**Background**

Spraying contractors treat small, steep and wet plots that a tractor can't enter. They need an agricultural spraying drone: an electric multirotor that one person carries by pickup, fills at the field edge and flies. About 120 a year will be built.

**Goals**

- Carry 10 litres (10 kg) of spray, with at least 7 minutes of loaded hover.
- Full thrust at least 1.5 times the loaded weight, for gusts.
- Wet a strip at least 4 m wide with the spray outlets 1 m above the crop, at 2 litres a minute or more and 3 bar.
- On command, give a fine mist beneath the craft instead.
- Change between transport and flight by hand, without tools.

**Constraints**

- Take-off mass at most 25 kg, the limit of its operating class.
- At most 2.5 m across when ready to spray; at most 1.0 x 0.8 x 0.7 m high when stowed.
- Survive a fully loaded landing at 1 m/s on level ground.
- The outermost spray parts may brush foliage with 3 N without giving way.
- Protection to IP54; everything wetted must stand crop chemicals.
- One action must cut power to every drive.
- Power comes from packs that contractors already own and charge: six-cell lithium polymer, 22.2 V, 16 Ah, 195 x 77 x 65 mm, 1.9 kg each, with a two-pole 150 A socket in one end.
- The maker is a small-series machinery workshop with machining, sheet-metal, tube, welding, thermoforming and polymer printing equipment. Regular suppliers offer plastic and rubber moulding, castings, forgings, extrusions, electronics and surface treatment. Composite laminating isn't available.

---

## What 25 kg in the air asks for

Ten kilograms of spray leave 15 kg for the empty craft with packs. Each of four rotors then carries 25 x 9.81 / 4 = 61 N in hover. I size each arm for 120 N of full thrust.

A landing at 1 m/s brings 0.5 x 25 x 1² = 12.5 J into the legs. The stowed limit of 1.0 x 0.8 m rules out fixed arms: these rotors span 1.55 m.

| Choice | Taken | Alternative | Why it loses |
|---|---|---|---|
| Rotors | four, 635 mm | six | two more arms and drives add about 3 kg (estimate) |
| Arm lock | screwed sleeve on a cone | hinge alone | its 16 mm knuckle would carry 42 N m as a 2,600 N couple, and its play would reach the motor |
| Wide spray | folding boom | nozzles at the arm tips | outlets 0.98 m apart, with 110° fans, wet 3.8 m from 1 m up |
| Mist | spinning disc | fine pressure nozzles | the disc needs little pressure, so one pump serves both |
| Frame | aluminium | carbon laminate | lighter, but outside this maker's reach |

Four rotors have a price: the craft can't stay level after losing one. It then falls, so the flight controller must refuse to start the motors until a fence is set within ground cleared of people, and must keep the craft inside. That function isn't in the model yet, and the margin for a fall at the fence has to be worked out.

## Thrust, torque and current

The 25 x 12 inch propeller needs about 2.0 N m for 63 N at 4,000 rpm, and 3.7 N m for 114 N at 5,400 rpm. The direct-drive motor gives 2.5 N m continuously and 4.0 N m at peak. At 150 rpm/V, two packs in series (44.4 V) give 6,660 rpm unloaded, which leaves voltage for load.

Hover takes 2.0 N m x 419 rad/s = 840 W at each shaft. That is about 23 A from the packs after losses, and 96 A for the whole craft with the spray on.

Two 6900 bearings carry the shaft. A wave washer squeezed by 0.8 mm at 60 N/mm preloads both with 48 N. The inner rings slide on a 9.98 mm journal, so the preload reaches the lower bearing too.

The blades hinge on 8 mm shoulder screws. Spin straightens them, and for transport they lie along the arm.

## Arms that fold without play

The arm is 30 x 1.2 mm tube. At the hub clamp's outer edge the moment is 120 N x 523 mm = 63 N m. With a section modulus of 752 mm³ that is 83 MPa, low for 6061-T6.

The fold stands 300 mm from the centre on a vertical 6 mm pin, so thrust doesn't try to turn it. Its two halves overlap and form one cone. A sleeve with an M39 x 3 thread grips that cone over 30 mm and takes the 42 N m as a couple of at least 1,400 N. Nothing but the cone stops the closing sleeve, so 2 mm of travel remains for bedding in. It opens in 31.5 / 3 = 10.5 turns.

Disc springs press the knuckle on a friction washer, so that a folded arm stays put. The leads run through the bore, with slack lying in waves in both tubes.

## Legs as springs, tank between them

Legs and skids are 18 x 1.5 mm tube, and the legs lean 20° outward. They hold the atomiser disc 102 mm off the ground; a craft 80 mm lower would leave it 22 mm, too little for any stubble. Each leg bends as a cantilever 512 mm long, with a vertical stiffness of about 36 N/mm. A 1 m/s landing shared by four legs gives √(2 x 3,125 N mm x 36 N/mm) = 474 N a leg and 13 mm of travel. The bending stress at the socket is 474 x sin 20° x 512 / 296 = 280 MPa. That calls for 7075-T6; 6061 would bend for good.

The tank hangs between the legs. Its top has a channel for a bent tray, which holds both packs and carries the tank. Four hangers take the tray to the upper side bars.

## Getting droplets out to 4 m

The outer nozzles sit 1.12 m from the centreline. With 110° fans at 1 m the strip is 2.24 + 2 x 1.43 = 5.1 m. Four tips at 0.6 L/min give 2.4 L/min at 3 bar, and the pump is rated at 5 L/min and 3.5 bar. A three-way valve sends the liquid to the boom or to the disc, never both.

Each boom folds in three places. The root lifts by 65° and stops short of the folded arm; the other two fold like a rule. A spring leaf over two pegs locks each of these straight, and a wire stay shares the boom's weight.

## What the main pieces are made of

| Pieces | Material | Process and what it asks of the shape |
|---|---|---|
| Hub plates | 7075-T6 | laser; flat, 2 mm |
| Root clamps, leg sockets, pod housings, propeller hubs | 6061-T6 | milled; rounded inside corners |
| Fold halves, pod clamps | 6061-T6 | extruded section, then turned or milled |
| Lock sleeves, motor base and bell | 6061-T6 | turned |
| Motor shafts | stainless 303 | turned, journals ground |
| Arms, side bars, booms | 6061-T6 | sawn tube, drilled |
| Legs, skids | 7075-T6 | sawn tube; legs drilled |
| Canopy, belly | ASA | vacuum formed; leaning walls, round edges |
| Blades, tee halves, boom hinges | PA6-GF30 | injection moulded; 960, 2,880 and 1,200 a year justify moulds; draft, cored eyes |
| Cowls, boom brackets, small clamps | PA12 | powder printed; odd angles, few of each |
| Tank | HDPE | rotation moulded; even 2.5 mm wall |
| Neck, cap, bosses | HDPE | turned; neck and bosses welded to the tank |
| Battery tray | 5052-H32 | laser, eight bends |
| Boom latches | spring steel 301 | laser from hard strip |

Motor cores, speed controllers, pump, valve, atomiser, nozzles, radar, avionics and bearings are bought.

## Power and liquid kept apart

The packs lie in the channel in the tank's top, which drains to the rear, and the pump hangs below the tank. The pack leads, with a 150 A fuse on the plus side, run to one spark-suppressing plug on a leg, then rise into the hub. A distribution board feeds four keyed motor sockets, each through an 80 A fuse on its underside, as the main fuse alone would let a shorted motor lead burn. Full thrust draws 57 A. In a short the fuse melts by 20,000 A²s, while the 12 AWG lead stands over 100,000 (estimate).

A bung closes each arm at the hub, and sponge seals close the gap between canopy and belly. Hoses are 8 mm to the boom and 6 mm to the atomiser.

## Building it and getting back in

The lower plate takes board, clamps and arms, and the upper plate closes the box. Legs, belly, side bars and skids follow, then the finished tank group, the booms, packs, canopy and propellers.

In service, four thumb screws free the canopy. The 108 mm board comes out through a 130 x 114 mm opening. A propeller comes off with four screws.

## Check against the brief

- **10 litres:** missed within 25 kg, as the next line shows; the tank itself holds an estimated 10.6 litres to the brim.
- **Take-off mass 25 kg:** missed. The budget is 15 kg empty, but my tally of the pieces is about 16.6 kg, and the cables and hoses, which it leaves out, add about 0.6 kg (estimate). That makes 17.2 kg. Until aluminium comes out, the fill must stop at about 7.8 kg. Hub, arm and pod walls have to be worked out anew to shed 2.2 kg and whatever the root latches add; failing that, would the buyer accept the smaller fill, cut further by what they add?
- **Hover 7 min:** to be tested; 0.8 x 16 Ah / 96 A = 8 min, and the extra mass takes some of it.
- **Thrust 1.5 times weight:** 4 x 114 / 245 = 1.86, or 1.71 with a full tank at 17.2 kg empty; to be tested.
- **Strip 4 m:** 5.1 m by geometry; to be tested, as the outer nozzles lie outside the rotor discs, where drift is likelier.
- **2 L/min at 3 bar:** to be tested; the tips pass 2.4 L/min at 3 bar, but the pump may not give its rated flow and pressure together.
- **Mist on command:** to be tested; valve and disc provide it, but the droplet size is unproven.
- **2.5 m across:** met, 2.28 m over the outer nozzle caps.
- **Stowed 1.0 x 0.8 x 0.7 m:** met, about 0.86 x 0.66 x 0.68 m.
- **No tools:** met; sleeves, latches and blades work by hand.
- **Landing at 1 m/s:** to be tested. On one skid alone the stress rises to about 400 MPa. The atomiser disc clears the ground by 102 mm, of which the landing takes 13 mm. That will do for short stubble; among tall stubble the craft needs a flat pad, as the stowed height has only 0.02 m left for longer legs.
- **3 N at the boom tips:** missed upward, to be tested in the other directions. Against an upward push only the boom's weight and hinge friction hold the root. 3 N x 0.9 m = 2.7 N m beats the weight's 1.5 N m (estimate), so the root needs a latch too. The leaf of the other folds doesn't fit there: it reaches 17 mm past the joint, and the side bar begins after 11 mm. The latch's shape and place have to be worked out.
- **IP54 and chemicals:** to be tested; the motors are open and rely on coated windings.
- **One action cuts power:** met with the rotors at rest, by the battery plug, which is out of safe reach while they turn. From a distance one guarded switch on the transmitter disarms the four motors and turns off pump and disc. That takes a working link and working controllers, so it has to be tested before release.
- **Owned packs:** met for size; two side by side take 132 of the tray's 140 mm, and their 195 mm lies within the 199 mm between its lips. Not shown for current: hover's 96 A suits their 150 A sockets, but full thrust draws 4 x 57 = 228 A for seconds. How long sockets and main fuse stand that has to be settled from their data before release.
- **120 a year:** met by the processes above; not costed.

The tank has no baffle, so a half-full load will slosh; flight tuning must allow for it.

Three changes hold up release, and the model that follows has none of them yet:

1. Weight, or the buyer's answer.
2. Root latches.
3. The flight controller's fence.

design.py (build123d, millimetres) builds the pieces and their assembly, and ends with product, the parts list, where each made piece names the folder of its shop programs. Its other words: bodies: what moves as one, the first standing still; joins: how the copies of a body hold; joints: a tree, each at 0 in the pose drawn; stops: copies that meet at the end of a range; cables: drawn only; order: each copy with the way it comes from, and how far; show: about six seconds of the product at work; limbs: a latch, tab or flap that bends as part of its piece; carries: the load of its use; yearly: how many are made in a year; spec: the ratings, loads, sizes and flows of such a product; drives: what moves each axis; tools: tool points with their payload; balances: it walks, flies, swims or balances. Part 1 of 4:

FILE: design.py
"""Crop-spraying quadcopter: 10 litre tank, four folding arms, folding spray boom and a central disc atomiser."""

import functools
import math

from build123d import *


PITCH = {3: 0.5, 4: 0.7, 5: 0.8, 6: 1.0, 14: 1.5}
CLEAR = {3: 3.4, 4: 4.5, 5: 5.5}
BOND = 0.1  # glue gap, on the diameter
LEAD_IN, DRAFT = 0.5, 1
SLIDE, PRINT_PLAY = 0.06, 0.3  # room for a tube in a machined and in a sintered clamp, on the diameter
CLINCH_D = 6.4  # shank of the self-clinching M5 nut

# ---- Hub
ARM_Z, ARM_D, ARM_WALL = 570, 30, 1.2
ARM_ANGLES = (45, 135, 225, 315)
ARM_START = 74  # inner end of an arm, from the centre
CLAMP_R, CLAMP_L, CLAMP_W, CLAMP_H, CLAMP_SLIT = 101, 52, 50, 44, 2.5
CLAMP_BOLT, CLAMP_WINDOW, LONG_CUTTER_R = (21, 20.5), (32, 44), 5.2
ARM_SCREW_R, BUNG = CLAMP_R - CLAMP_BOLT[0], (84, 94)  # a screw clocks each arm in its clamp, and a bung shuts it
PLATE_T = 2
LOWER_Z, UPPER_Z = ARM_Z - CLAMP_H / 2 - PLATE_T, ARM_Z + CLAMP_H / 2  # undersides of the plates
LOWER_PLAN, UPPER_PLAN = (110, 140, 59), (109, 139, 57)  # half width, half length, corner cut
ACCESS = (130, 114)  # the board comes out through this opening in the upper plate
COVER_R, COVER_WALL, COVER_GAP = 7, 1.5, 2.5
# Covers and tank are rounded octagons: z, half width, front y, back y, corner cut, before the rounding is added
CANOPY = ((563, 108.7, -138.7, 138.7, 56), (594, 105.6, -135.6, 135.6, 54), (618.5, 50, -78, 78, 22))
BELLY = ((533, 105.4, -135.4, 135.4, 54), (577, 108.5, -138.5, 138.5, 56))
CANOPY_TOP, BELLY_Z = CANOPY[-1][0] + COVER_R, BELLY[0][0] - COVER_R
ARM_NOTCH, GASKET_T = 35, 1  # rubber washers and foam tape between the covers and what sits on them
CANOPY_POSTS = [(sx * x, y) for sx in (-1, 1) for x, y in ((30, -64), (20, 64))]  # the canopy carries the compass and fits one way only
POST_H = CANOPY_TOP - COVER_WALL - UPPER_Z - PLATE_T
SEAL_T, SEAL_LIPS, SEAL_GRIP = 3.5, (1, 3.5), 2  # sponge edge seal, squeezed to COVER_GAP
EXIT_Z, EXIT_SIZE = 539, (50, 15)  # cable exit in the belly's left wall, which the battery socket passes
BOARD_PLAN, BOARD_T, BOARD_Z = (54, 54, 31), 2, LOWER_Z + 12
BOARD_HOLES = [(sx * 16, sy * 47) for sx in (-1, 1) for sy in (-1, 1)]
BOARD_TOP, STANDOFF_H = BOARD_Z + BOARD_T, BOARD_Z - LOWER_Z - PLATE_T
SOCKET_R, XT60, SOCKET_PINS = 36, (16, 16, 8.4), (38, 7.2)  # XT60PW socket: its back from the centre; length, width, height; its pins' place and pitch
FEED_PADS = [(-44, -7), (-44, 7)]  # battery plus and minus
MOTOR_FUSE_R, MOTOR_FUSE = 24, (14, 8, 6)  # under the board, one for each motor socket
PAYLOAD_PADS, MODULE_PADS, BUS_PADS = (-32, -17), (0, -47), (0, 47)
CONTROLLER_PAD_T = 3
CONTROLLER, RECEIVER, POWER_MODULE = (38, 56, 16), (36, 26, 12), (44, 30, 14)
RECEIVER_Y, POWER_MODULE_Y = 100, -100
MAST_X, MAST_D, MAST_Z, MAST_TOP, GPS_D = 121, 6, 592, 647, 52
MAST_SCREWS, MAST_LEAD_Z = [(-9, 583), (9, 583)], 579
STATUS_AT, COAX_AT, COAX_D = (-42, 554), (38, 558), 1.4  # y and z on the belly's left wall
WHIP_R, WHIP_TILT, WHIP_FOOT, WHIP_L = 188, 38, 11, 53

# ---- Arm fold: the two halves make one cone, which the sleeve wedges shut; nothing but that cone stops the sleeve
FOLD_R, FOLD_ANGLE = 300, 130
FOLD_D, FOLD_SOCKET_D, FOLD_BORE, FOLD_NECK = 42, 35.2, 26, 20
PIN_Y, PIN_D, PIN_L, KNUCKLE_R, KNUCKLE_T, EAR_Z, HEEL = 23, 6, 35, 7, 16, 15.5, 7.4
FOLD_WASHER, FOLD_BUSH, FOLD_SPRING = 1, (8, 8.5), 3  # 1,200 N on the friction washer hold a folded arm with 2.5 N m
TONGUE, CONE = 43, (11, 43, 39.6)  # the cone: from, to, small diameter
ROOT_END, ROOT_FLOOR, ROOT_SCREW = -44, -18, -32
TIP_END, TIP_FLOOR = 101, 54
LOCK_D, LOCK_PITCH, LOCK_THREAD, LOCK_TRAVEL = 39, 3, (49.7, 90), 31.5  # M39 x 3
LOCK_GROOVE, LOCK_RING = (35, 5), (34, 3)  # the thread's relief holds an O-ring, whose drag keeps the sleeve from walking
TAKE_UP = 2  # the sleeve can go this much further as the cone beds in
SLEEVE_D, SLEEVE_END, SLEEVE_THREAD = 46, 63, (51.7, 63)
FLUTES, FLUTE_D, FLUTE_DEPTH, FLUTE_START = 12, 10, 0.8, 24
TIP_SCREW = SLEEVE_END + LOCK_TRAVEL + 2.8  # its head stops the open sleeve
CUTTER_R = 3.2  # inside corners left by the mill

# ---- Drive pod, about the motor axis and the tube's centre line
MOTOR_R = 650
POD_X, POD_W, POD_CORNER = (-62, 36), 60, 10
POD_RING_D, POD_RING_START, POD_DECK = 36, -40, (16, 19)
POD_EAR, POD_SLIT, POD_EAR_Z, POD_EAR_END = 5.5, 2, -26.5, 28
POD_PINCH, POD_PINCH_Z = (-28, 16), -22
POD_WINDOWS, POD_WINDOW = (-16, 16), (3.4, 16)
POD_SCREWS = [(x, y) for x in (-52, 26) for y in (-24.5, 24.5)]
LEAD_SLOT_X, LEAD_SLOT = -12, (30, 16)
TUBE_END = 28
HOLDER_SCREW = 32.5
HOUSING_TOP, HOUSING_WALL, HOUSING_ROOF = 38, 2, 3
ESC_X, ESC = -10, (72, 38, 11)
PHASE_PLUG_D, PHASE_PLUG_FLAT, PHASE_SOCKET = 13, 5.6, 7
LAMP_END, LAMP_SEAT, LAMP_SEAT_D, LAMP_BORE, LAMP_BOARD_T, LENS_H, BOSS_X = 51, 46.5, 28, 20, 1.6, 11, 41.5

# ---- Motor, from the underside of its base
BASE_D, BASE_T, BASE_HUB_D, BASE_TOP, PILOT_D, PILOT_H = 84, 2.5, 40, 28, 25, 1
PILOT_RECESS = PILOT_H + 0.3  # the motor seats on its flange alone; the pilot only centres it
FOOT_SCREWS = [(16 * math.cos(math.radians(a)), 16 * math.sin(math.radians(a))) for a in (45, 135, 225, 315)]
VENT_R, VENT_D, VENTS = 30.5, 14, 6
PHASE_D, PHASE_R = 4.2, 3.2  # 12 AWG
BEARING_ID, BEARING_OD, BEARING_W, LIP_D = 10, 22, 6, 18  # 6900
BEARING_Z = (-PILOT_H, 20)
STATOR_D, STACK, SLOTS, MAGNETS, AIR_GAP = 83, (12, 25), 36, 42, 0.5
BELL_D, YOKE_ID, YOKE, BELL_RING_Z, BELL_TOP, BELL_SEAT, BELL_BOSS_D, BELL_ROOF = 91, 87.6, (10, 28), 5, 35, 43, 30, 32
BELL_VENT_R, BELL_VENT_D = 28.5, 20
SHAFT_FIT, SHAFT_PRESS, SHAFT_HEAD, SHAFT_STEP = 12, 0.03, (14, 3), 26.5
JOURNAL_D = BEARING_ID - 0.02  # f6: the inner rings slide on it, so that the wave washer preloads both bearings
PROP_SCREWS = [(11 * math.cos(math.radians(a)), 11 * math.sin(math.radians(a))) for a in (35, 145, 215, 325)]  # an oblong: the hub fits only with its nuts over two vents

# ---- Propeller, 25 x 12 inch: 63 N at 4,000 rpm and 2.0 N m, 114 N at 5,400 rpm and 3.7 N m
BLADE_PIVOT, HUB_W, HUB_T, HUB_GAP, CAP_PLATE_T, SHOULDER_D = 30, 22, 5.5, 10.5, 4, 8
BLADE_ROOT_R, BLADE_ROOT_T, BLADE_SHANK, BLADE_STEP, CONING = 15, 8, 18, 24.5, 1.5
BLADE_BUSH_D = 12  # moulded in: at full speed it bears on the eye with 24 MPa, and the eye's cheeks carry 18
BLADE_COLLAR_D, BLADE_RIM = 19, 3  # the eye is cored out between a collar round the bush and its rim
GATE_X = 0.8 - BLADE_ROOT_R  # a flat on the eye's crown keeps the gate's vestige inside the circle that the eye sweeps
# every BLADE_STEP from the shank: leading edge, trailing edge, pitch angle, thickness, thickness at the edges
BLADE = [(15, -15, 0, 4.4, 4.4), (18, -26, 14, 4.4, 2.4), (21, -37, 20, 4.4, 1.1), (22, -37, 19.5, 4.3, 1), (21, -34, 17.5, 4.1, 1), (19, -31, 15.5, 3.8, 1),
         (17, -28, 14, 3.5, 1), (15, -25, 12.5, 3.2, 1), (13, -22, 11.5, 2.9, 1), (11, -19, 10.5, 2.5, 1), (8, -16, 9.5, 2.1, 1), (0, -12, 9, 1.6, 1)]
ROTOR_ANGLES = (30, 102, 117, 15)

# ---- Landing gear
LEG_D, LEG_WALL, BAR_WALL, LEG_LEAN, LEG_RAKE = 18, 1.5, 1, 20, 5  # the rake, fore and aft
SKID_Z, SKID_L, SKID_SLEEVE_D, SKID_CAP_D, SKID_CAP_L = 16, 604, 30, 32, 14
UPPER_BAR_Z, LOWER_BAR_Z = 432.5, 252
GUARD_D, GUARD_Z = 21, (222, 142)
SOCKET_W, SOCKET_D, SOCKET_FOOT, SOCKET_SCREW, SOCKET_FLOOR, SOCKET_NECK, SOCKET_BOLT, SOCKET_L = 25, 23.5, 34, 27, 18, 26, 42, 54
SOCKET_SINK, BELLY_SCREW, LEG_SLOT = 2.5, 17, (-9.75, SOCKET_W + 2)  # the slot in the belly: its inner end and its width
TEE_WALL, TEE_RUN, TEE_BRANCH, TEE_GAP, TEE_LUG, TEE_LUG_D, TEE_LUG_H = 2.8, 21, 44, 0.6, 14.5, 9, 8
TEE_PEG, TEE_PEG_D, TEE_PEG_H = 16, 4, 1.6  # clocks a side bar, and is a leg's shoulder at the skid
PLUG_CLAMP_Z, SENSOR_CLAMP_Z, RADAR_CLAMP_Z = 482, 294, 294
LEG_CLAMP_D, LEG_CLAMP_L, LEG_CLAMP_PAD, PAD_SCREW = 25, 26, 17, 8
RADAR_Y, RADAR_Z, RADAR_BAR, RADAR_BAR_H, RADAR_BAR_T = -176, 277, (-180, 42), 22, 4
RADAR, RADAR_X, RADAR_ARM_X, CAMERA_X = (96, 56, 38), -132, -160, 30
CLIP_SCREWS, CAMERA_LEAD_D, CLIP_DROP = (-28, 12), 2.5, 6
RADAR_SCREWS, RADAR_ARM_SCREWS, RADAR_PAD, RADAR_ARM_D = (-130, -96), (-175, -145), (40, 13), 18

# ---- Tank
TANK_R, TANK_WALL = 10, 2.5
TANK_LIFT = 80  # the tank is shaped this much lower, where its roundings build, and then lifted
TANK = ((248, 40, -68, 18, 10), (267, 80, -100, 85, 25), (325, 155, -143, 143, 48), (407, 125, -124, 124, 34))
TANK_NOSE = ((280, 36, -108, -70, 12), (325, 52, -228, -50, 28), (402, 49, -225, -54, 28))
TANK_CHEEKS = ((276, 62, -104, 0, 12), (325, 154, -184, 0, 88), (383, 54, -190, 0, 6))
WELL_R, WELL, WELL_FALL = 8, ((380, 67, -102, 200, 2), (430, 69.5, -104.5, 202.5, 3)), 1.5  # open at the rear, where its floor falls, so that it drains
DIMPLES, DIMPLE_D, DIMPLE_Z = [(-84, -137), (84, -137)], 32, 391
TANK_Z, TANK_TOP, NOSE_TOP = TANK[0][0] - TANK_R, TANK[-1][0] + TANK_R, TANK_NOSE[-1][0] + TANK_R
FILLER_Y, FILLER_HOLE, FILLER_BORE, FILLER_D, FILLER_PITCH, FILLER_FLANGE, FILLER_H = -179, 86, 76, 90, 3, (92, 4), 31  # M90 x 3
CAP_D, CAP_H, CAP_T, STRAINER_RIM, STRAINER_D, CAP_GASKET_T = 99, 28, 5, 2, 79.5, 3  # the strainer's rim limits the sponge gasket's squeeze, which takes 80 N
OUTLET_Y, OUTLET_HOLE, OUTLET_FLANGE, O_RING_SEAT = -25, 22, (30, 16), (19.2, 1.5)  # O-ring 14 x 2
TANK_BOSS_D, TANK_BOSS_L, TANK_BOSS_FLANGE = 16, 14, (22, 2)  # blind bosses, spin-welded into the wall, hold the inserts
INSERT_D, INSERT_L, INSERT_HEAD = 6.8, 9.5, (9.5, 1)
INSERT_FLANGE = TANK_BOSS_FLANGE[1] + INSERT_HEAD[1]
ROOF_INSERTS = [(sx * 106, y) for sx in (-1, 1) for y in (-84, 0, 84)]
HANGER_Y, HANGER_T, HANGER_R = 27, 12, 13
PUMP_POSTS, PUMP_POST_H = [(x, y) for x in (-28, 28) for y in (-56, 6)], 55
TRAY_T, TRAY_Z, TRAY_HALF, TRAY_EDGE, TRAY_RIM, TRAY_BEND, TRAY_LIP = 2, 376, 72, 124, 440, 2, (110, 11)
PACK, PACK_X, STRAP, STRAP_Y = (65, 195, 77), 33.5, (20, 1.5), 55
PACK_PLUG, PACK_PLUG_Z, PACK_POLES = (30, 20, 15), 58, (-7.5, 7.5)  # a 150 A plug with two 7 mm contacts
FUSE_BOX, FUSE_Y, FUSE_Z, FUSE_SCREWS = (44, 16, 22), 55, 432, (-12, 12)
DECK_TOP, DECK_T = TANK_Z - INSERT_FLANGE - PUMP_POST_H, 3
PUMP, PUMP_Y, PUMP_PORT = (76, 123, 52), 16, (56, 32)  # the front of the pump; y and height of its barbs
PUMP_SCREWS = [(x, y) for x in (-20, 20) for y in (30, 80)]
VALVE_Y, VALVE_SCREWS, ATOMISER_Y, ATOMISER_BARB = -88, (-14, 14), -130, (-14, 0, -14)
HOSE_D, SUCTION_D, ATOMISER_HOSE_D, DECK_GROMMET_D = 8, 12.5, 6, 9
SPRAY_BOX_AT, SPRAY_BOX = (-50, -25), (24, 56, 16)

# ---- Boom, along its own axis from the lower side bar
BOOM_D, BOOM_WALL, BOOM_RISE = 16, 1, 4
BOOM_FOLDS, BOOM_END, NOZZLES = (20, 332, 630), 926, (413, 916)
LAP_D, LAP_L, LAP_FLOOR, LAP_EAR_R, LAP_EAR_T, LAP_SCREW = 22, 33, 9, 7, 7, 25
BOOM_SCREW_L = 25  # one length for hinges and brackets
LAP_BOSS = BOOM_SCREW_L - LAP_D / 2  # the screw's point ends flush with the barrel
LAP_PIN = LAP_D / 2 + 0.05
BRACKET_D, BRACKET_L, BRACKET_SCREW = 26, 40, 15
NOZZLE_SEAT, NOZZLE_CLAMP_L, BARB_Z, BARB_L, NOZZLE_CAP_Z = -21, 13, -26, 38, -62
NOZZLE_SHANK, NOZZLE_SPIGOT, NOZZLE_SCREW_Z, NOZZLE_CLAMP_W = (8, 11), 4, -15.5, 16  # a square shank, whose spigot enters the tube
BAYONET_D, BAYONET_L, BAYONET_LUG, BAYONET_TURN, NOZZLE_WASHER = 14, 9, 3, 60, 2
LAP_WASHER, LAP_SPRING, BOOM_RANGES = 1, 2.1, (65, 180, 180)  # a raised boom stops short of the folded arm
LAP_PEG, LAP_PEG_D, LAP_PEG_SLOPE = (-8, -4), 7, 20  # a leaf links the pegs of two halves and latches the boom straight
LATCH_T, LATCH_END, LATCH_Y, LATCH_LIFT = 0.6, 17, (-11, 3.5), 6


# ---- Places worked out from the sizes
def seat(point, out):
    """The place of a fastener whose head or nut stands on point and faces out."""
    return Location(Plane(point, z_dir=out))


def spot(place, x=0, y=0, z=0):
    """A point of a placed piece, in the product's frame."""
    return (place * Pos(x, y, z)).position


def way(place, x=0, y=0, z=0):
    """A direction of a placed piece, in the product's frame."""
    return (spot(place, x, y, z) - place.position).normalized()


def ring_of(radius, count):
    return [(radius * math.cos(2 * math.pi * k / count), radius * math.sin(2 * math.pi * k / count)) for k in range(count)]


UP, DOWN, EAST, WEST, NORTH, SOUTH = (0, 0, 1), (0, 0, -1), (1, 0, 0), (-1, 0, 0), (0, 1, 0), (0, -1, 0)
ARMS = [Pos(0, 0, ARM_Z) * Rot(0, 0, a) for a in ARM_ANGLES]
FOLDS = [arm * Pos(FOLD_R, 0, 0) for arm in ARMS]
PODS = [arm * Pos(MOTOR_R, 0, 0) for arm in ARMS]
MOTORS = [pod * Pos(0, 0, HOUSING_TOP) for pod in PODS]
ROTORS = [motor * Rot(0, 0, turn - a) for motor, turn, a in zip(MOTORS, ROTOR_ANGLES, ARM_ANGLES)]
PIVOTS = [rotor * Rot(0, 0, a) * Pos(BLADE_PIVOT, 0, BELL_SEAT + HUB_T) for rotor in ROTORS for a in (0, 180)]
CORNERS = [(1, 1), (-1, 1), (-1, -1), (1, -1)]
CLAMPS = [arm * Pos(CLAMP_R, 0, 0) * Rot(0, 0, 180 * (k % 2)) for k, arm in enumerate(ARMS)]
CLAMP_HOLES = [(sx * CLAMP_BOLT[0], sy * CLAMP_BOLT[1]) for sx, sy in CORNERS]
# Each leg stands under the outer bolt of a clamp's solid side; the other twelve bolts take nuts
LEG_BOLTS = [spot(clamp, *CLAMP_HOLES[3 - k % 2], CLAMP_H / 2 + PLATE_T) for k, clamp in enumerate(CLAMPS)]
NUT_BOLTS = [spot(clamp, *CLAMP_HOLES[j], CLAMP_H / 2 + PLATE_T) for k, clamp in enumerate(CLAMPS) for j in (0, 1, 2 + k % 2)]
lean, rake = math.radians(LEG_LEAN), math.radians(LEG_RAKE)
LEG_WAYS = [Vector(sx * math.sin(lean) * math.cos(rake), sy * math.sin(rake), -math.cos(lean) * math.cos(rake)) for sx, sy in CORNERS]
LEG_TILT = math.acos(-LEG_WAYS[0].Z)
SIDE_NORMALS = [Vector(sx * math.cos(lean), 0, math.sin(lean)) for sx, _ in CORNERS]
SOCKETS = [Location(Plane((p.X, p.Y, LOWER_Z), x_dir=(w.X, w.Y, 0), z_dir=UP)) for p, w in zip(LEG_BOLTS, LEG_WAYS)]
SOCKET_WAY, SOCKET_ACROSS = Vector(math.sin(LEG_TILT), 0, -math.cos(LEG_TILT)), Vector(math.cos(LEG_TILT), 0, math.sin(LEG_TILT))
SOCKET_H = LOWER_Z - BELLY_Z - COVER_WALL
FOOT_BOLTS, BELLY_BOLTS = ([spot(socket, -x) for socket in SOCKETS] for x in (SOCKET_SCREW, BELLY_SCREW))
LEGS = [socket * Location(Plane(SOCKET_WAY * SOCKET_FLOOR, x_dir=SOCKET_ACROSS, z_dir=SOCKET_WAY)) for socket in SOCKETS]


def down_leg(z):
    """How far along a leg the height z lies."""
    return (LOWER_Z - z) / math.cos(LEG_TILT)


def on_leg(k, z):
    return SOCKETS[k].position + LEG_WAYS[k] * down_leg(z)


def leg_place(k, z, facing=1):
    """On leg k: z runs down the leg, x points out of the side frame (or into it)."""
    return Location(Plane(on_leg(k, z), x_dir=SIDE_NORMALS[k] * facing, z_dir=LEG_WAYS[k]))


def tee_place(centre, run, branch):
    run = Vector(run) * math.copysign(1, Vector(run).dot(Vector(branch)))
    return Location(Plane(centre, x_dir=run, z_dir=run.cross(Vector(branch))))


def side_bar(k, z):
    """The middle of a tube that runs fore and aft through leg k at height z."""
    return Location(Plane((on_leg(k, z).X, 0, z), x_dir=SIDE_NORMALS[k], z_dir=NORTH))


TUBE_STOP = LEG_D / 2 + 1  # a tube ends this far from the one that it meets
LEG_L = down_leg(SKID_Z) - TEE_PEG - TEE_PEG_D / 2 - SOCKET_FLOOR
RADAR_HOLE = round(down_leg(RADAR_CLAMP_Z) - SOCKET_FLOOR, 2)
LEG_HOLES = (SOCKET_BOLT - SOCKET_FLOOR, round(down_leg(UPPER_BAR_Z) + TEE_RUN + 3.55 - SOCKET_FLOOR, 2))  # the upper tee rests on the second bolt
TEES = [tee_place(on_leg(k, z), LEG_WAYS[k], (0, -CORNERS[k][1], 0)) for z in (UPPER_BAR_Z, LOWER_BAR_Z) for k in range(4)]
TEES += [tee_place(on_leg(k, SKID_Z), NORTH, -LEG_WAYS[k]) for k in range(4)]
TEE_WAY = Vector(math.sin(rake), math.cos(rake), 0)
TEE_SCREWS = [(TEE_LUG * (s / math.cos(rake) + math.tan(rake)), TEE_LUG) for s in (-1, 1)]
HALF_TURNS, FLIP = [Rot(0, 0, a) for a in (0, 180)], Rot(180, 0, 0)
UPPER_BARS = [turn * side_bar(0, UPPER_BAR_Z) * Rot(0, 0, 2 * LEG_LEAN) for turn in HALF_TURNS]  # their eyes look along the stays
LOWER_BARS, SKIDS = ([side_bar(k, z) for k in (0, 1)] for z in (LOWER_BAR_Z, SKID_Z))
SKID_ENDS = [skid * Rot(a, 0, 0) * Pos(0, 0, SKID_L / 2) for skid in SKIDS for a in (0, 180)]
SKID_SLEEVE_L = round(SKID_L / 2 + 5 - SKID_CAP_L - on_leg(0, SKID_Z).Y - TEE_RUN - 0.5)  # from cap to tee, which centres the skid
HANGER_REACH = round(UPPER_BARS[0].position.X - TRAY_EDGE, 2)
HANGERS = [Pos(sx * UPPER_BARS[0].position.X, sy * HANGER_Y, UPPER_BAR_Z) * Rot(0, 0, 90 - 90 * sx) for sx, sy in CORNERS]
PLUG_CLAMP, SENSOR_CLAMP, RADAR_CLAMP = leg_place(2, PLUG_CLAMP_Z), leg_place(3, SENSOR_CLAMP_Z, -1), leg_place(2, RADAR_CLAMP_Z)
LEG_PINCH_Y = LEG_CLAMP_D / 2 + 3.5
PINCH_EAR = 4.5
PAD_CLAMPS = [PLUG_CLAMP, SENSOR_CLAMP]
RADAR_LOCK = LEGS[2] * seat((LEG_CLAMP_D / 2 + 1.5, 0, RADAR_HOLE), EAST)  # the screw that clocks the radar's arm on its leg
BOOMS = [Rot(0, 0, a) * Pos(LOWER_BARS[0].position) * Rot(0, -BOOM_RISE, 0) for a in (0, 180)]
# The root folds upward, the other two fold fore and aft like a rule
LAPS = [[boom * Pos(x, 0, 0) * Rot(roll, 0, 0) for x, roll in zip(BOOM_FOLDS, (90, 0, 180))] for boom in BOOMS]
LAP_HALVES = [lap * Rot(0, a, 0) for laps in LAPS for k, lap in enumerate(laps) for a in (0, 180)[k == 0:]]
LAP_PINS = [lap * Pos(0, LAP_PIN, 0) * Rot(180 * (k == 0), 0, 0) for laps in LAPS for k, lap in enumerate(laps)]
LATCH_HALVES = (2, 4, 7, 9)  # the outer halves of the middle and outer folds
NOZZLE_PLACES = [boom * Pos(x, 0, 0) for boom in BOOMS for x in NOZZLES]
FILLER = Pos(0, FILLER_Y, NOSE_TOP)
CAP = FILLER * Pos(0, 0, FILLER_H + STRAINER_RIM)
OUTLET = Pos(0, OUTLET_Y, TANK_Z)
ATOMISER = Pos(0, ATOMISER_Y, DECK_TOP - DECK_T)
WHIP = ARMS[1] * Pos(WHIP_R, 0, 0)
WHIP_ROOT = Vector(0, 7, -17)
WHIP_WAY = way(Rot(0, 0, -ARM_ANGLES[1]), -math.sin(math.radians(WHIP_TILT)), 0, -math.cos(math.radians(WHIP_TILT)))
WHIP_SIDE = (WHIP_WAY * WHIP_WAY.X - Vector(EAST)).normalized()  # toward the hub


def on_wall(levels, side, y, z):
    """A place on the outside of a cover's left (-1) or right (1) wall, z pointing out of it."""
    (z0, x0, *_), (z1, x1, *_) = levels[:2]
    normal = Vector(side * (z1 - z0), 0, x0 - x1).normalized()
    core_z = z - COVER_R * normal.Z
    x = side * (x0 + (x1 - x0) * (core_z - z0) / (z1 - z0)) + COVER_R * normal.X
    return Location(Plane((x, y, z), x_dir=NORTH, z_dir=normal))


MAST_HOLES = [on_wall(CANOPY, 1, y, z) for y, z in MAST_SCREWS]
MAST_LEAD, STATUS, COAX, EXIT = on_wall(CANOPY, 1, 0, MAST_LEAD_Z), on_wall(BELLY, -1, *STATUS_AT), on_wall(BELLY, -1, *COAX_AT), on_wall(BELLY, -1, 0, EXIT_Z)


# ---- Features that many pieces share
def rod(start, heading, d, length, mode=Mode.ADD):
    with Locations(seat(start, heading)):
        Cylinder(d / 2, length, align=(Align.CENTER, Align.CENTER, Align.MIN), mode=mode)


def hole(start, heading, d, depth):
    rod(start, heading, d, depth, Mode.SUBTRACT)


def drafted(start, heading, d, length, mode=Mode.ADD):
    """A moulded boss that narrows, or a pocket that widens, from its root."""
    change = length * math.tan(math.radians(DRAFT)) * (-1 if mode == Mode.ADD else 1)
    with Locations(seat(start, heading)):
        Cone(d / 2, d / 2 + change, length, align=(Align.CENTER, Align.CENTER, Align.MIN), mode=mode)


def tapped(start, heading, d, depth):
    """A blind thread, with its tap drill two pitches deeper."""
    hole(start, heading, d, depth)
    hole(start, heading, d - PITCH[d], depth + 2 * PITCH[d])


def block(x, y, z, mode=Mode.ADD):
    """A box between two values on each axis."""
    with Locations((sum(x) / 2, sum(y) / 2, sum(z) / 2)):
        Box(abs(x[1] - x[0]), abs(y[1] - y[0]), abs(z[1] - z[0]), mode=mode)


def both(size):
    return (-size / 2, size / 2)


def turned(*points, axis=Axis.Z, mode=Mode.ADD):
    """Revolves a half section, given as (diameter, position along the axis)."""
    corners = [(d / 2, 0, s) if axis == Axis.Z else (s, 0, d / 2) for d, s in points]
    revolve(Face(Wire.make_polygon(corners)), axis, mode=mode)


def octagon(half_x, y0, y1, cut):
    right = [(half_x - cut, y0), (half_x, y0 + cut), (half_x, y1 - cut), (half_x - cut, y1)]
    return right + [(-x, y) for x, y in reversed(right)]


def plan(half_x, half_y, cut, radius):
    with BuildSketch() as outline:
        Polygon(*octagon(half_x, -half_y, half_y, cut), align=None)
        fillet(outline.vertices(), radius)
    return outline.sketch


@functools.cache
def faceted(levels, radius):
    """A body with flat facets through octagonal levels, grown by radius so that all its edges are round."""
    rings = [[(x, y, z) for x, y in octagon(*sizes)] for z, *sizes in levels]
    sides = [(low[k - 1], low[k], high[k], high[k - 1]) for low, high in zip(rings, rings[1:]) for k in range(8)]
    core = Solid(Shell([Face(Wire.make_polygon(corners)) for corners in (rings[0][::-1], *sides, rings[-1])]))
    with BuildPart() as body:
        add(core)
        offset(amount=radius, kind=Kind.ARC)
    return body.part


def near(sketch, *points):
    """The corners of a sketch that lie nearest to these points."""
    return [min(sketch.vertices(), key=lambda v: math.hypot(v.X - x, v.Y - y)) for x, y in points]


def tube(d, wall, start, end, heading=EAST):
    rod(Vector(heading) * start, heading, d, end - start)
    hole(Vector(heading) * start, heading, d - 2 * wall, end - start)


def cross_hole(point, heading, d, across):
    hole(Vector(point) - Vector(heading) * across / 2, heading, d, across)


def lead_in(mouth, inward, d, size=LEAD_IN):
    with Locations(seat(mouth, inward)):
        Cone(d / 2 + size, d / 2, size, align=(Align.CENTER, Align.CENTER, Align.MIN), mode=Mode.SUBTRACT)


def tube_seat(middle, heading, d, length, size=LEAD_IN):
    """A through bore with a lead-in at each end."""
    cross_hole(middle, heading, d, length)
    for side in (-1, 1):
        lead_in(Vector(middle) - Vector(heading) * side * length / 2, Vector(heading) * side, d, size)


# ---- Hub
def make_lower_plate():
    outline = plan(*LOWER_PLAN, 8)
    with BuildPart() as plate:
        with BuildSketch():
            add(outline)
            with Locations([(p.X, p.Y) for p in LEG_BOLTS + NUT_BOLTS + FOOT_BOLTS]):
                Circle(CLEAR[4] / 2, mode=Mode.SUBTRACT)
            with Locations(BOARD_HOLES):
                Circle(CLEAR[3] / 2, mode=Mode.SUBTRACT)
            with Locations((-50, 0)):  # cable way to the belly
                RectangleRounded(56, 44, 8, mode=Mode.SUBTRACT)
            with Locations((45, 0)):  # lightening
                RectangleRounded(100, 44, 12, mode=Mode.SUBTRACT)
        extrude(amount=PLATE_T)
    return plate.part


def make_upper_plate():
    outline = plan(*UPPER_PLAN, 8)
    with BuildPart() as plate:
        with BuildSketch():
            add(outline)
            with Locations([(p.X, p.Y) for p in LEG_BOLTS + NUT_BOLTS] + CANOPY_POSTS):
                Circle(CLEAR[4] / 2, mode=Mode.SUBTRACT)
            with PolarLocations(ARM_SCREW_R, len(ARMS), ARM_ANGLES[0]):
                Circle(3.5, mode=Mode.SUBTRACT)
            Polygon(*octagon(ACCESS[0] / 2, -ACCESS[1] / 2, ACCESS[1] / 2, 30), align=None, mode=Mode.SUBTRACT)
            with Locations((0, -100), (0, 100)):  # lightening
                RectangleRounded(76, 44, 14, mode=Mode.SUBTRACT)
        extrude(amount=PLATE_T)
    return plate.part


def make_root_clamp():
    """A box between the plates, which take the arm's moment as a couple."""
    with BuildPart() as clamp:
        with BuildSketch():
            RectangleRounded(CLAMP_L, CLAMP_W, 1)
            RectangleRounded(*CLAMP_WINDOW, LONG_CUTTER_R, mode=Mode.SUBTRACT)
            with Locations(CLAMP_HOLES):
                Circle(CLEAR[4] / 2, mode=Mode.SUBTRACT)
        extrude(amount=CLAMP_H / 2, both=True)
        tube_seat((0, 0, 0), EAST, ARM_D + SLIDE, CLAMP_L, 0.8)
        for x in both(2 * CLAMP_BOLT[0]):  # whichever lies toward the centre takes the arm's screw
            hole((x, 0, 0), UP, 3, CLAMP_H)
        block(both(CLAMP_L), (0, CLAMP_W), both(CLAMP_SLIT), Mode.SUBTRACT)
    return clamp.part


def cover_skin(levels, keep):
    outside, inside = faceted(levels, COVER_R), faceted(levels, COVER_R - COVER_WALL)
    with BuildPart() as skin:
        add(outside)
        add(inside, mode=Mode.SUBTRACT)
        split(bisect_by=Plane.XY.offset(ARM_Z + (COVER_GAP if keep == Keep.TOP else -COVER_GAP) / 2), keep=keep)
    return skin.part


def notch_for_arms():
    for arm in ARMS:
        hole(spot(arm, CLAMP_R), way(arm, 1), ARM_NOTCH, 60)


def make_canopy():
    skin = cover_skin(CANOPY, Keep.TOP)
    with BuildPart() as canopy:
        add(skin)
        notch_for_arms()
        for x, y in CANOPY_POSTS:
            hole((x, y, CANOPY_TOP), DOWN, CLEAR[4], 3)
        for place, d in [(p, CLEAR[3]) for p in MAST_HOLES] + [(MAST_LEAD, 5)]:
            hole(place.position, way(place, z=-1), d, 3)
    return canopy.part


def leg_slot():
    with BuildSketch() as slot:
        with Locations((LEG_SLOT[0], 0)):
            RectangleRounded(2 * SOCKET_W, LEG_SLOT[1], LONG_CUTTER_R, align=(Align.MIN, Align.CENTER))
    return slot.sketch


def make_belly():
    """Its leg slots are open to the rim, so that it lets down between the legs; their clearance drains the hub."""
    skin, slot = cover_skin(BELLY, Keep.BOTTOM), leg_slot()
    with BuildPart() as belly:
        add(skin)
        notch_for_arms()
        for socket in SOCKETS:
            extrude(socket * slot, amount=CLAMP_H, both=True, mode=Mode.SUBTRACT)
        for p in BELLY_BOLTS:
            hole((p.X, p.Y, BELLY_Z), UP, CLEAR[4], 3)
        with BuildSketch(Plane(EXIT)):
            SlotOverall(*EXIT_SIZE)
        extrude(amount=-3, mode=Mode.SUBTRACT)
        for place in (STATUS, COAX):
            hole(place.position, way(place, z=-1), 4, 3)
    return belly.part


@functools.cache
def make_cowl_right():
    """Stays on the lower plate, fills a leg's slot in the belly and laps behind its edges."""
    ledge, layers = plan(*[size + 0.2 for size in LOWER_PLAN], 8), []
    for radius, width in ((COVER_R, LEG_SLOT[1] - 0.6), (COVER_R - COVER_WALL - 0.3, LEG_SLOT[1] + 8)):
        with BuildPart() as layer:
            add(faceted(BELLY, radius))
            with Locations(SOCKETS[0] * Pos(2, 0, 0.2)):
                Box(SOCKET_W, width, ARM_Z - COVER_GAP / 2 - LOWER_Z - 0.2, align=(Align.MIN, Align.CENTER, Align.MIN), mode=Mode.INTERSECT)
        layers.append(layer.part)
    with BuildPart() as cowl:
        add(layers)
        extrude(Pos(0, 0, LOWER_Z) * ledge, amount=PLATE_T, mode=Mode.SUBTRACT)
        with Locations(CLAMPS[0]):
            Box(CLAMP_L + 0.6, CLAMP_W + 0.6, CLAMP_H, mode=Mode.SUBTRACT)
        notch_for_arms()
    return cowl.part


def make_cowl_left():
    other_hand = make_cowl_right()
    with BuildPart() as cowl:
        add(other_hand)
        mirror(about=Plane.YZ, mode=Mode.REPLACE)
    return cowl.part


def make_distribution_board():
    outline = plan(*BOARD_PLAN, 3)
    with BuildPart() as board:
        with BuildSketch():
            add(outline)
            with Locations(BOARD_HOLES):
                Circle(1.6, mode=Mode.SUBTRACT)
            with Locations(FEED_PADS):
                Circle(2.2, mode=Mode.SUBTRACT)
            with Locations([Rot(0, 0, a) * Pos(SOCKET_PINS[0], y) for a in ARM_ANGLES for y in both(SOCKET_PINS[1])]):
                Circle(1.35, mode=Mode.SUBTRACT)
        extrude(amount=BOARD_T)
    return board.part


def make_controller_pad():
    with BuildPart() as pad:
        with BuildSketch():
            RectangleRounded(CONTROLLER[0] - 4, CONTROLLER[1] - 4, 3)
        extrude(amount=CONTROLLER_PAD_T)
    return pad.part


def make_mast_foot():
    skin = faceted(CANOPY, COVER_R + 1.5 * BOND)  # bedded in sealant
    with BuildPart() as foot:
        with BuildSketch(Plane.XY.offset(ARM_Z + 4)):
            with Locations((MAST_X - 6, 0)):
                RectangleRounded(25, 26, 5)
        extrude(amount=17)
        rod((MAST_X, 0, MAST_Z - 1), UP, 13, 11)
        add(skin, mode=Mode.SUBTRACT)
        hole((MAST_X, 0, MAST_Z), UP, MAST_D + BOND, 12)
        block((MAST_X - 12, MAST_X + 2), both(4), (MAST_LEAD_Z - 2.5, MAST_Z - 2), Mode.SUBTRACT)  # room for the lead's bend
        hole((MAST_X, 0, MAST_Z), DOWN, 4, 4)
        for place in MAST_HOLES:
            hole(place.position, way(place, z=1), 2.3, 9.5)
    return foot.part


def make_mast():
    with BuildPart() as mast:
        tube(MAST_D, 1, 0, MAST_TOP + 4 - MAST_Z, UP)
    return mast.part


def make_antenna_clip():
    with BuildPart() as clip:
        rod((-5, 0, 0), EAST, ARM_D + 4, 10)
        rod(WHIP_ROOT - WHIP_WAY * 4, WHIP_WAY, 9, WHIP_FOOT + 12)
        tube_seat((0, 0, 0), EAST, ARM_D + PRINT_PLAY, 10)
        hole(WHIP_ROOT + WHIP_WAY * WHIP_FOOT, WHIP_WAY, 4 + 2 * BOND, 9)
        with Locations(Plane(WHIP_ROOT + WHIP_WAY * 3, x_dir=WHIP_SIDE, z_dir=WHIP_WAY) * Pos(-1.2, 0, 0)):  # the whip's own lead is laid in from the side
            Box(9, COAX_D + 1, WHIP_FOOT + 6, align=(Align.MIN, Align.CENTER, Align.MIN), mode=Mode.SUBTRACT)
    return clip.part


# ---- Arm
def make_inner_tube():
    with BuildPart() as arm:
        tube(ARM_D, ARM_WALL, ARM_START, FOLD_R + ROOT_FLOOR)
        cross_hole((FOLD_R + ROOT_SCREW, 0, 0), NORTH, 3.1, ARM_D)
        hole((ARM_SCREW_R, 0, 0), UP, 3.1, ARM_D)
    return arm.part


def make_outer_tube():
    with BuildPart() as arm:
        tube(ARM_D, ARM_WALL, FOLD_R + TIP_FLOOR, MOTOR_R + TUBE_END)
        cross_hole((FOLD_R + TIP_SCREW, 0, 0), NORTH, 3.1, ARM_D)
        hole((MOTOR_R, 0, 0), NORTH, 3.1, ARM_D)
        with BuildSketch():
            with Locations((MOTOR_R + LEAD_SLOT_X, 0)):
                SlotOverall(*LEAD_SLOT)
        extrude(amount=ARM_D, mode=Mode.SUBTRACT)
    return arm.part


def cone_d(x):
    return FOLD_D + (CONE[2] - FOLD_D) * (x - CONE[0]) / (CONE[1] - CONE[0])


ARM_SEAT = ARM_D + BOND
LUG_SWING = 2 * math.ceil(math.hypot(PIN_Y + KNUCKLE_R, EAR_Z))
ROOT_TURNED = [(ARM_SEAT + 2 * LEAD_IN, ROOT_END), (FOLD_SOCKET_D - 1, ROOT_END), (FOLD_SOCKET_D, ROOT_END + 0.5), (FOLD_SOCKET_D, ROOT_FLOOR - 7), (LUG_SWING, ROOT_FLOOR + 9), (LUG_SWING, HEEL),
               (FOLD_D, HEEL), (FOLD_D, CONE[0]), (CONE[2], TONGUE), (FOLD_BORE, TONGUE), (FOLD_BORE, 2.4), (FOLD_NECK, -0.6), (FOLD_NECK, ROOT_FLOOR + 2), (FOLD_NECK + 4, ROOT_FLOOR),
               (ARM_SEAT, ROOT_FLOOR), (ARM_SEAT, ROOT_END + LEAD_IN)]
GROOVE_X = LOCK_THREAD[0] - LOCK_GROOVE[1]
TIP_TURNED = [(FOLD_BORE + 2, -KNUCKLE_R), (LUG_SWING, -KNUCKLE_R), (LUG_SWING, HEEL), (FOLD_D, HEEL), (FOLD_D, CONE[0]), (CONE[2], CONE[1]), (LOCK_D, CONE[1]), (LOCK_D, GROOVE_X),
              (LOCK_GROOVE[0], GROOVE_X), (LOCK_GROOVE[0], LOCK_THREAD[0]), (LOCK_D, LOCK_THREAD[0]), (LOCK_D, LOCK_THREAD[1] - 2), (FOLD_SOCKET_D, LOCK_THREAD[1]), (FOLD_SOCKET_D, TIP_END - 0.5),
              (FOLD_SOCKET_D - 1, TIP_END), (ARM_SEAT + 2 * LEAD_IN, TIP_END), (ARM_SEAT, TIP_END - LEAD_IN), (ARM_SEAT, TIP_FLOOR), (FOLD_BORE, TIP_FLOOR), (FOLD_BORE, 1.1), (FOLD_BORE + 2, 0.1)]


def fold_section():
    """The extruded section of both halves: a round with the hinge's lug."""
    with BuildSketch() as section:
        Circle(FOLD_D / 2)
        Rectangle(PIN_Y + KNUCKLE_R, 2 * EAR_Z, align=(Align.MIN, Align.CENTER))
    return section.sketch


def scarf(corners, inside_corner, outside_corner):
    """A fold half seen along the pin: its side of the scarf and the knuckle."""
    with BuildSketch() as outline:
        Polygon(*corners, align=None)
        with Locations((0, PIN_Y)):
            Circle(KNUCKLE_R)
        fillet(near(outline, (0, PIN_Y - KNUCKLE_R), inside_corner), CUTTER_R)
        fillet(near(outline, outside_corner), CUTTER_R + 0.1)
    return outline.sketch


LUG_TOP = PIN_Y + KNUCKLE_R
ROOT_SCARF = ([(ROOT_END, -FOLD_D), (TONGUE, -FOLD_D), (TONGUE, 0), (-0.1, 0), (-0.1, PIN_Y), (0, LUG_TOP), (ROOT_END, LUG_TOP)], (0, 0), (TONGUE, 0))
TIP_SCARF = ([(TONGUE + 0.2, -FOLD_D), (TIP_END, -FOLD_D), (TIP_END, LUG_TOP), (0, LUG_TOP), (0.1, PIN_Y), (0.1, 0), (TONGUE + 0.2, 0)], (TONGUE, 0), (0, 0))
FORK_FLOOR = KNUCKLE_R + 0.2  # from the pin; the floor leans so that the knuckle's heel stops on it
FORK_LEAN = FOLD_ANGLE - 180 + math.degrees(math.atan2(KNUCKLE_R, HEEL) + math.acos(FORK_FLOOR / math.hypot(KNUCKLE_R, HEEL)))
FORK = Pos(0, PIN_Y, 0) * Rot(0, 0, FORK_LEAN) * Pos(-FORK_FLOOR, 0, 0)
FORK_W = KNUCKLE_T + 2 * FOLD_WASHER


def ear_room():
    """Where the root's ears lie in the tip."""
    reach = KNUCKLE_R + CUTTER_R + 0.2
    with BuildSketch() as room:
        with Locations((0, PIN_Y + reach)):
            RectangleRounded(2 * reach, 4 * reach, 5)
    return room.sketch


def fold_half(half_section, outline):
    section = fold_section()
    turned(*half_section, axis=Axis.X)
    extrude(Plane.YZ * section, amount=TIP_END, both=True, mode=Mode.INTERSECT)
    extrude(outline, amount=FOLD_D, both=True, mode=Mode.INTERSECT)


def make_fold_root():
    outline = scarf(*ROOT_SCARF)
    with BuildPart() as root:
        fold_half(ROOT_TURNED, outline)
        with Locations(FORK):
            Box(3 * KNUCKLE_R, 5 * KNUCKLE_R, FORK_W, align=(Align.MIN, Align.CENTER, Align.CENTER), mode=Mode.SUBTRACT)
        hole((0, PIN_Y, 0), UP, FOLD_BUSH[0] + 0.03, EAR_Z)
        hole((0, PIN_Y, 0), DOWN, PIN_D + 0.03, EAR_Z)
        cross_hole((ROOT_SCREW, 0, 0), NORTH, 3, FOLD_D)
    return root.part


def make_fold_tip():
    outline, room = scarf(*TIP_SCARF), ear_room()
    with BuildPart() as tip:
        fold_half(TIP_TURNED, outline)
        for side in (-1, 1):
            extrude(Pos(0, 0, side * KNUCKLE_T / 2) * room, amount=FOLD_D, dir=(0, 0, side), mode=Mode.SUBTRACT)
        cross_hole((0, PIN_Y, 0), UP, PIN_D + 0.03, FOLD_D)
        cross_hole((TIP_SCREW, 0, 0), NORTH, 3, FOLD_D)
    return tip.part


SLEEVE_MOUTH = CONE[0] + TAKE_UP
SLEEVE_TURNED = [(cone_d(SLEEVE_MOUTH) + 2 * LEAD_IN, SLEEVE_MOUTH), (SLEEVE_D - 1, SLEEVE_MOUTH), (SLEEVE_D, SLEEVE_MOUTH + 0.5), (SLEEVE_D, SLEEVE_END - 2), (SLEEVE_D - 3, SLEEVE_END),
                 (LOCK_D, SLEEVE_END), (LOCK_D, SLEEVE_THREAD[0]), (CONE[2], SLEEVE_THREAD[0]), (CONE[2], CONE[1]), (cone_d(SLEEVE_MOUTH + LEAD_IN), SLEEVE_MOUTH + LEAD_IN)]


def make_lock_sleeve():
    with BuildPart() as sleeve:
        turned(*SLEEVE_TURNED, axis=Axis.X)
        for y, z in ring_of((SLEEVE_D + FLUTE_D) / 2 - FLUTE_DEPTH, FLUTES):
            hole((FLUTE_START, y, z), EAST, FLUTE_D, SLEEVE_END)
    return sleeve.part


# ---- Drive pod
def pod_outline():
    with BuildSketch() as outline:
        with Locations((sum(POD_X) / 2, 0)):
            RectangleRounded(POD_X[1] - POD_X[0], POD_W, POD_CORNER)
    return outline.sketch


def pod_section():
    """The extruded section of the pod clamp: deck, ring and two pinch ears."""
    with BuildSketch() as section:
        Circle(POD_RING_D / 2)
        with Locations((0, sum(POD_DECK) / 2)):
            Rectangle(POD_W, POD_DECK[1] - POD_DECK[0])
        Rectangle(2 * POD_EAR, -POD_EAR_Z, align=(Align.CENTER, Align.MAX))
        fillet(near(section, *[(s * x, y) for s in (-1, 1) for x, y in ((8, POD_DECK[0]), (POD_EAR, -17), (POD_EAR, POD_EAR_Z))]), 1)
        Circle(ARM_D / 2 - 0.4, mode=Mode.SUBTRACT)
    return section.sketch


def make_pod_clamp():
    section, outline = pod_section(), pod_outline()
    with BuildPart() as clamp:
        extrude(Plane.YZ.offset(POD_X[0]) * section, amount=POD_X[1] - POD_X[0])
        extrude(outline, amount=POD_W, both=True, mode=Mode.INTERSECT)
        tube_seat(((POD_RING_START + POD_X[1]) / 2, 0, 0), EAST, ARM_D + SLIDE, POD_X[1] - POD_RING_START)
        block(POD_X, both(POD_SLIT), (POD_EAR_Z, 0), Mode.SUBTRACT)
        block((POD_X[0], POD_RING_START), both(POD_W), (POD_EAR_Z, POD_DECK[0]), Mode.SUBTRACT)
        block((POD_EAR_END, POD_X[1]), both(POD_W), (POD_EAR_Z, -POD_RING_D / 2), Mode.SUBTRACT)
        with BuildSketch():
            with Locations((LEAD_SLOT_X, 0)):
                SlotOverall(*LEAD_SLOT)
        extrude(amount=ARM_D, mode=Mode.SUBTRACT)
        with BuildSketch(Plane.XZ):
            with Locations([(x, 0) for x in POD_WINDOWS]):
                SlotOverall(POD_WINDOW[1], POD_WINDOW[0], rotation=90)
        extrude(amount=POD_W, both=True, mode=Mode.SUBTRACT)
        for x in POD_PINCH:
            hole((x, 0, POD_PINCH_Z), NORTH, CLEAR[3], POD_W)
            hole((x, 0, POD_PINCH_Z), SOUTH, 3, POD_W)
        hole((0, 0, 0), NORTH, 3, POD_W)
        hole((HOLDER_SCREW, 0, 0), NORTH, 3.2, POD_W)
        for x, y in POD_SCREWS:
            hole((x, y, 0), UP, CLEAR[3], POD_W)
    return clamp.part

def make_controller_housing():
    outline = pod_outline()
    with BuildPart() as housing:
        extrude(Pos(0, 0, POD_DECK[1]) * outline, amount=HOUSING_TOP - POD_DECK[1])
        with BuildSketch(Plane.XY.offset(POD_DECK[1])) as room:
            with Locations((sum(POD_X) / 2, 0)):
                Rectangle(POD_X[1] - POD_X[0] - 2 * HOUSING_WALL, POD_W - 2 * HOUSING_WALL)
            with Locations([(x + math.copysign(6, x), y + math.copysign(6, y)) for x, y in POD_SCREWS]):
                Rectangle(20, 20, mode=Mode.SUBTRACT)
            fillet(room.vertices(), CUTTER_R)
        extrude(amount=HOUSING_TOP - POD_DECK[1] - HOUSING_ROOF, mode=Mode.SUBTRACT)
        for x, y in POD_SCREWS:
            tapped((x, y, POD_DECK[1]), UP, 3, 9)
        hole((0, 0, HOUSING_TOP), DOWN, PILOT_D + 0.1, PILOT_RECESS)
        for x, y, d in [(0, 0, LIP_D), (-VENT_R, 0, VENT_D), *[(x, y, CLEAR[4]) for x, y in FOOT_SCREWS]]:
            hole((x, y, HOUSING_TOP), DOWN, d, HOUSING_ROOF)
    return housing.part


HOLDER_TURNED = [(LAMP_BORE, TUBE_END + 1), (ARM_D - 1, TUBE_END + 1), (ARM_D - BOND, TUBE_END + 1.5), (ARM_D - BOND, POD_X[1]), (POD_RING_D, POD_X[1]), (POD_RING_D, LAMP_END - 1),
                 (POD_RING_D - 2, LAMP_END), (LAMP_SEAT_D + 0.6, LAMP_END), (LAMP_SEAT_D, LAMP_END - 0.3), (LAMP_SEAT_D, LAMP_SEAT), (LAMP_BORE, LAMP_SEAT)]


def make_lamp_holder():
    with BuildPart() as holder:
        turned(*HOLDER_TURNED, axis=Axis.X)
        hole((BOSS_X, 0, 0), DOWN, 6, POD_RING_D)
        hole((HOLDER_SCREW, 0, 0), NORTH, 3, POD_RING_D)
    return holder.part


LENS_D, LENS_ROUND, LENS_SPIGOT, LENS_BORE, LENS_ROOM = 33, 7, LAMP_END - LAMP_SEAT - LAMP_BOARD_T, 24, 3


def make_lamp_lens():
    with BuildPart() as lens:
        rod((0, 0, 0), UP, LENS_D, LENS_H)
        fillet(lens.edges().sort_by(Axis.Z)[-1], LENS_ROUND)
        rod((0, 0, 0), DOWN, LAMP_SEAT_D - BOND, LENS_SPIGOT)
        hole((0, 0, LENS_ROOM), DOWN, LENS_BORE, LENS_H)
    return lens.part


def make_lamp_board():
    with BuildPart() as board:
        rod((0, 0, 0), UP, LAMP_SEAT_D - 0.5, LAMP_BOARD_T)
    return board.part


BASE_TURNED = [(BEARING_OD + 0.6, -PILOT_H), (PILOT_D, -PILOT_H), (PILOT_D, 0), (BASE_D - 1, 0), (BASE_D, 0.5), (BASE_D, BASE_T), (BASE_HUB_D + 3, BASE_T), (BASE_HUB_D + 3, STACK[0]),
               (BASE_HUB_D, STACK[0]), (BASE_HUB_D, BASE_TOP - 1), (BASE_HUB_D - 2, BASE_TOP), (LIP_D, BASE_TOP), (LIP_D, BEARING_Z[1] + BEARING_W),
               (BEARING_OD, BEARING_Z[1] + BEARING_W), (BEARING_OD, 0.3 - PILOT_H)]


def make_motor_base():
    with BuildPart() as base:
        turned(*BASE_TURNED)
        for x, y in ring_of(VENT_R, VENTS):
            hole((x, y, 0), UP, VENT_D, BASE_T)
        for x, y in FOOT_SCREWS:
            tapped((x, y, 0), UP, 4, 9)
    return base.part


SPACER_D, SPACER_WALL = BEARING_OD - 0.2, 1.4


def make_bearing_spacer():
    with BuildPart() as spacer:
        tube(SPACER_D, SPACER_WALL, BEARING_Z[0] + BEARING_W, BEARING_Z[1], UP)
    return spacer.part


SHAFT_TURNED = [(0, -PILOT_H), (JOURNAL_D - 0.6, -PILOT_H), (JOURNAL_D, 0.3 - PILOT_H), (JOURNAL_D, SHAFT_STEP), (SHAFT_FIT - 0.4, SHAFT_STEP), (SHAFT_FIT + SHAFT_PRESS, SHAFT_STEP + 1),
                (SHAFT_FIT + SHAFT_PRESS, BELL_SEAT), (SHAFT_HEAD[0], BELL_SEAT), (SHAFT_HEAD[0], BELL_SEAT + SHAFT_HEAD[1] - 0.5), (SHAFT_HEAD[0] - 1, BELL_SEAT + SHAFT_HEAD[1]), (0, BELL_SEAT + SHAFT_HEAD[1])]


def make_motor_shaft():
    with BuildPart() as shaft:
        turned(*SHAFT_TURNED)
        tapped((0, 0, -PILOT_H), UP, 6, 11)
    return shaft.part


YOKE_SEAT = YOKE_ID - BOND
BELL_TURNED = [(SHAFT_FIT, BELL_ROOF), (YOKE_SEAT - 3, BELL_ROOF), (YOKE_SEAT - 3, STACK[1] + 0.5), (YOKE_SEAT - 0.6, STACK[1] + 0.5), (YOKE_SEAT, STACK[1] + 0.8), (YOKE_SEAT, YOKE[1]),
               (BELL_D, YOKE[1]), (BELL_D, BELL_TOP - 1.5), (BELL_D - 3, BELL_TOP), (BELL_BOSS_D, BELL_TOP), (BELL_BOSS_D, BELL_SEAT), (SHAFT_FIT + 1, BELL_SEAT), (SHAFT_FIT, BELL_SEAT - LEAD_IN)]


def make_bell_top():
    with BuildPart() as bell:
        turned(*BELL_TURNED)
        for x, y in ring_of(BELL_VENT_R, VENTS):
            hole((x, y, BELL_TOP), DOWN, BELL_VENT_D, 4)
        for x, y in PROP_SCREWS:
            hole((x, y, BELL_SEAT), DOWN, 3, BELL_SEAT - BELL_ROOF)
    return bell.part


RING_TURNED = [(YOKE_SEAT - 2.5, BELL_RING_Z), (BELL_D, BELL_RING_Z), (BELL_D, YOKE[0]), (YOKE_SEAT, YOKE[0]), (YOKE_SEAT, STACK[0] - 0.5),
               (YOKE_SEAT - 0.6, STACK[0] - 0.2), (YOKE_SEAT - 2.5, STACK[0] - 0.2)]


def make_bell_ring():
    with BuildPart() as ring:
        turned(*RING_TURNED)
    return ring.part


# ---- Propeller
SHOULDER_FIT = SHOULDER_D + 0.03  # reamed in hub and cap, which share a blade's pull of 2,300 N


def hub_outline():
    with BuildSketch() as outline:
        SlotCenterToCenter(2 * BLADE_PIVOT, HUB_W)
        Circle(BELL_BOSS_D / 2)
        fillet(near(outline, *[(sx * 10, sy * HUB_W / 2) for sx, sy in CORNERS]), 6)
    return outline.sketch


def make_propeller_hub():
    outline = hub_outline()
    with BuildPart() as hub:
        extrude(outline, amount=HUB_T + HUB_GAP)
        for side in (-1, 1):  # the flats left standing stop a blade at a right angle
            block((side * (BLADE_PIVOT - BLADE_ROOT_R - 0.1), side * 2 * BLADE_PIVOT), both(BELL_BOSS_D), (HUB_T, HUB_T + HUB_GAP), Mode.SUBTRACT)
            hole((side * BLADE_PIVOT, 0, 0), UP, SHOULDER_FIT, HUB_T)
        hole((0, 0, 0), UP, SHAFT_HEAD[0] + 0.05, HUB_T + HUB_GAP)
        for x, y in PROP_SCREWS:
            hole((x, y, 0), UP, CLEAR[3], HUB_T + HUB_GAP)
    return hub.part


def make_propeller_cap(pivot_holes=SHOULDER_FIT):
    outline = hub_outline()
    with BuildPart() as cap:
        with BuildSketch():
            add(outline)
            with Locations(PROP_SCREWS):
                Circle(CLEAR[3] / 2, mode=Mode.SUBTRACT)
            with GridLocations(2 * BLADE_PIVOT, 0, 2, 1):
                Circle(pivot_holes / 2, mode=Mode.SUBTRACT)
        extrude(amount=CAP_PLATE_T)
    return cap.part


def blade_edge(k, share):
    """The point of section k's chord line that lies share of the chord behind the leading edge."""
    lead, trail, angle, _, _ = BLADE[k]
    y = lead + (trail - lead) * share
    return Vector(BLADE_SHANK + k * BLADE_STEP, y, y * math.tan(math.radians(angle)) + k * BLADE_STEP * math.tan(math.radians(CONING)))


def blade_section(k):
    """A flat-bottomed aerofoil with blunt edges; at the shank it is a rectangle."""
    thick, edge = BLADE[k][3:]
    swell = [(0, 0), (0.06, 0.45), (0.16, 0.82), (0.32, 1), (0.55, 0.85), (0.78, 0.48), (1, 0)]
    top, bottom = ([blade_edge(k, u) + Vector(0, 0, side * (edge / 2 + share * (thick - edge) * v)) for u, v in swell] for side, share in ((1, 0.9), (-1, 0.1)))
    steps = [u for u, _ in swell]
    return Face(Wire([Edge.make_spline(top, parameters=steps), Edge.make_line(top[-1], bottom[-1]), Edge.make_spline(bottom, parameters=steps), Edge.make_line(bottom[0], top[0])]))


@functools.cache
def make_blade_ccw():
    web = BLADE[0][3]
    with BuildPart() as eye:
        with BuildSketch():
            Circle(BLADE_ROOT_R)
            Rectangle(BLADE_SHANK, 2 * BLADE_ROOT_R, align=(Align.MIN, Align.CENTER))
            split(bisect_by=Plane.YZ.offset(GATE_X))
        extrude(amount=BLADE_ROOT_T / 2, both=True)
        for side in (-1, 1):
            with BuildSketch(Plane.XY.offset(side * web / 2)):
                Circle(BLADE_ROOT_R - BLADE_RIM)
                Rectangle(BLADE_SHANK, 2 * (BLADE_ROOT_R - BLADE_RIM), align=(Align.MIN, Align.CENTER))
                Circle(BLADE_COLLAR_D / 2, mode=Mode.SUBTRACT)
            extrude(amount=side * web, mode=Mode.SUBTRACT)
            split(bisect_by=Plane((BLADE_SHANK, 0, side * web / 2), z_dir=(BLADE_ROOT_T - web, 0, side * (2 * BLADE_SHANK - BLADE_COLLAR_D))), keep=Keep.BOTTOM)  # the rim runs out
        cross_hole((0, 0, 0), UP, BLADE_BUSH_D, BLADE_ROOT_T)
    with BuildPart() as blade:
        loft([blade_section(k) for k in range(len(BLADE))])
        add(eye.part)
    return blade.part


def make_blade_bush():
    with BuildPart() as bush:
        tube(BLADE_BUSH_D, (BLADE_BUSH_D - SHOULDER_D - 0.06) / 2, *both(BLADE_ROOT_T), UP)  # its knurl and groove are left out
    return bush.part


def make_blade_cw():
    other_hand = make_blade_ccw()
    with BuildPart() as blade:
        add(other_hand)
        mirror(about=Plane.XZ, mode=Mode.REPLACE)
    return blade.part
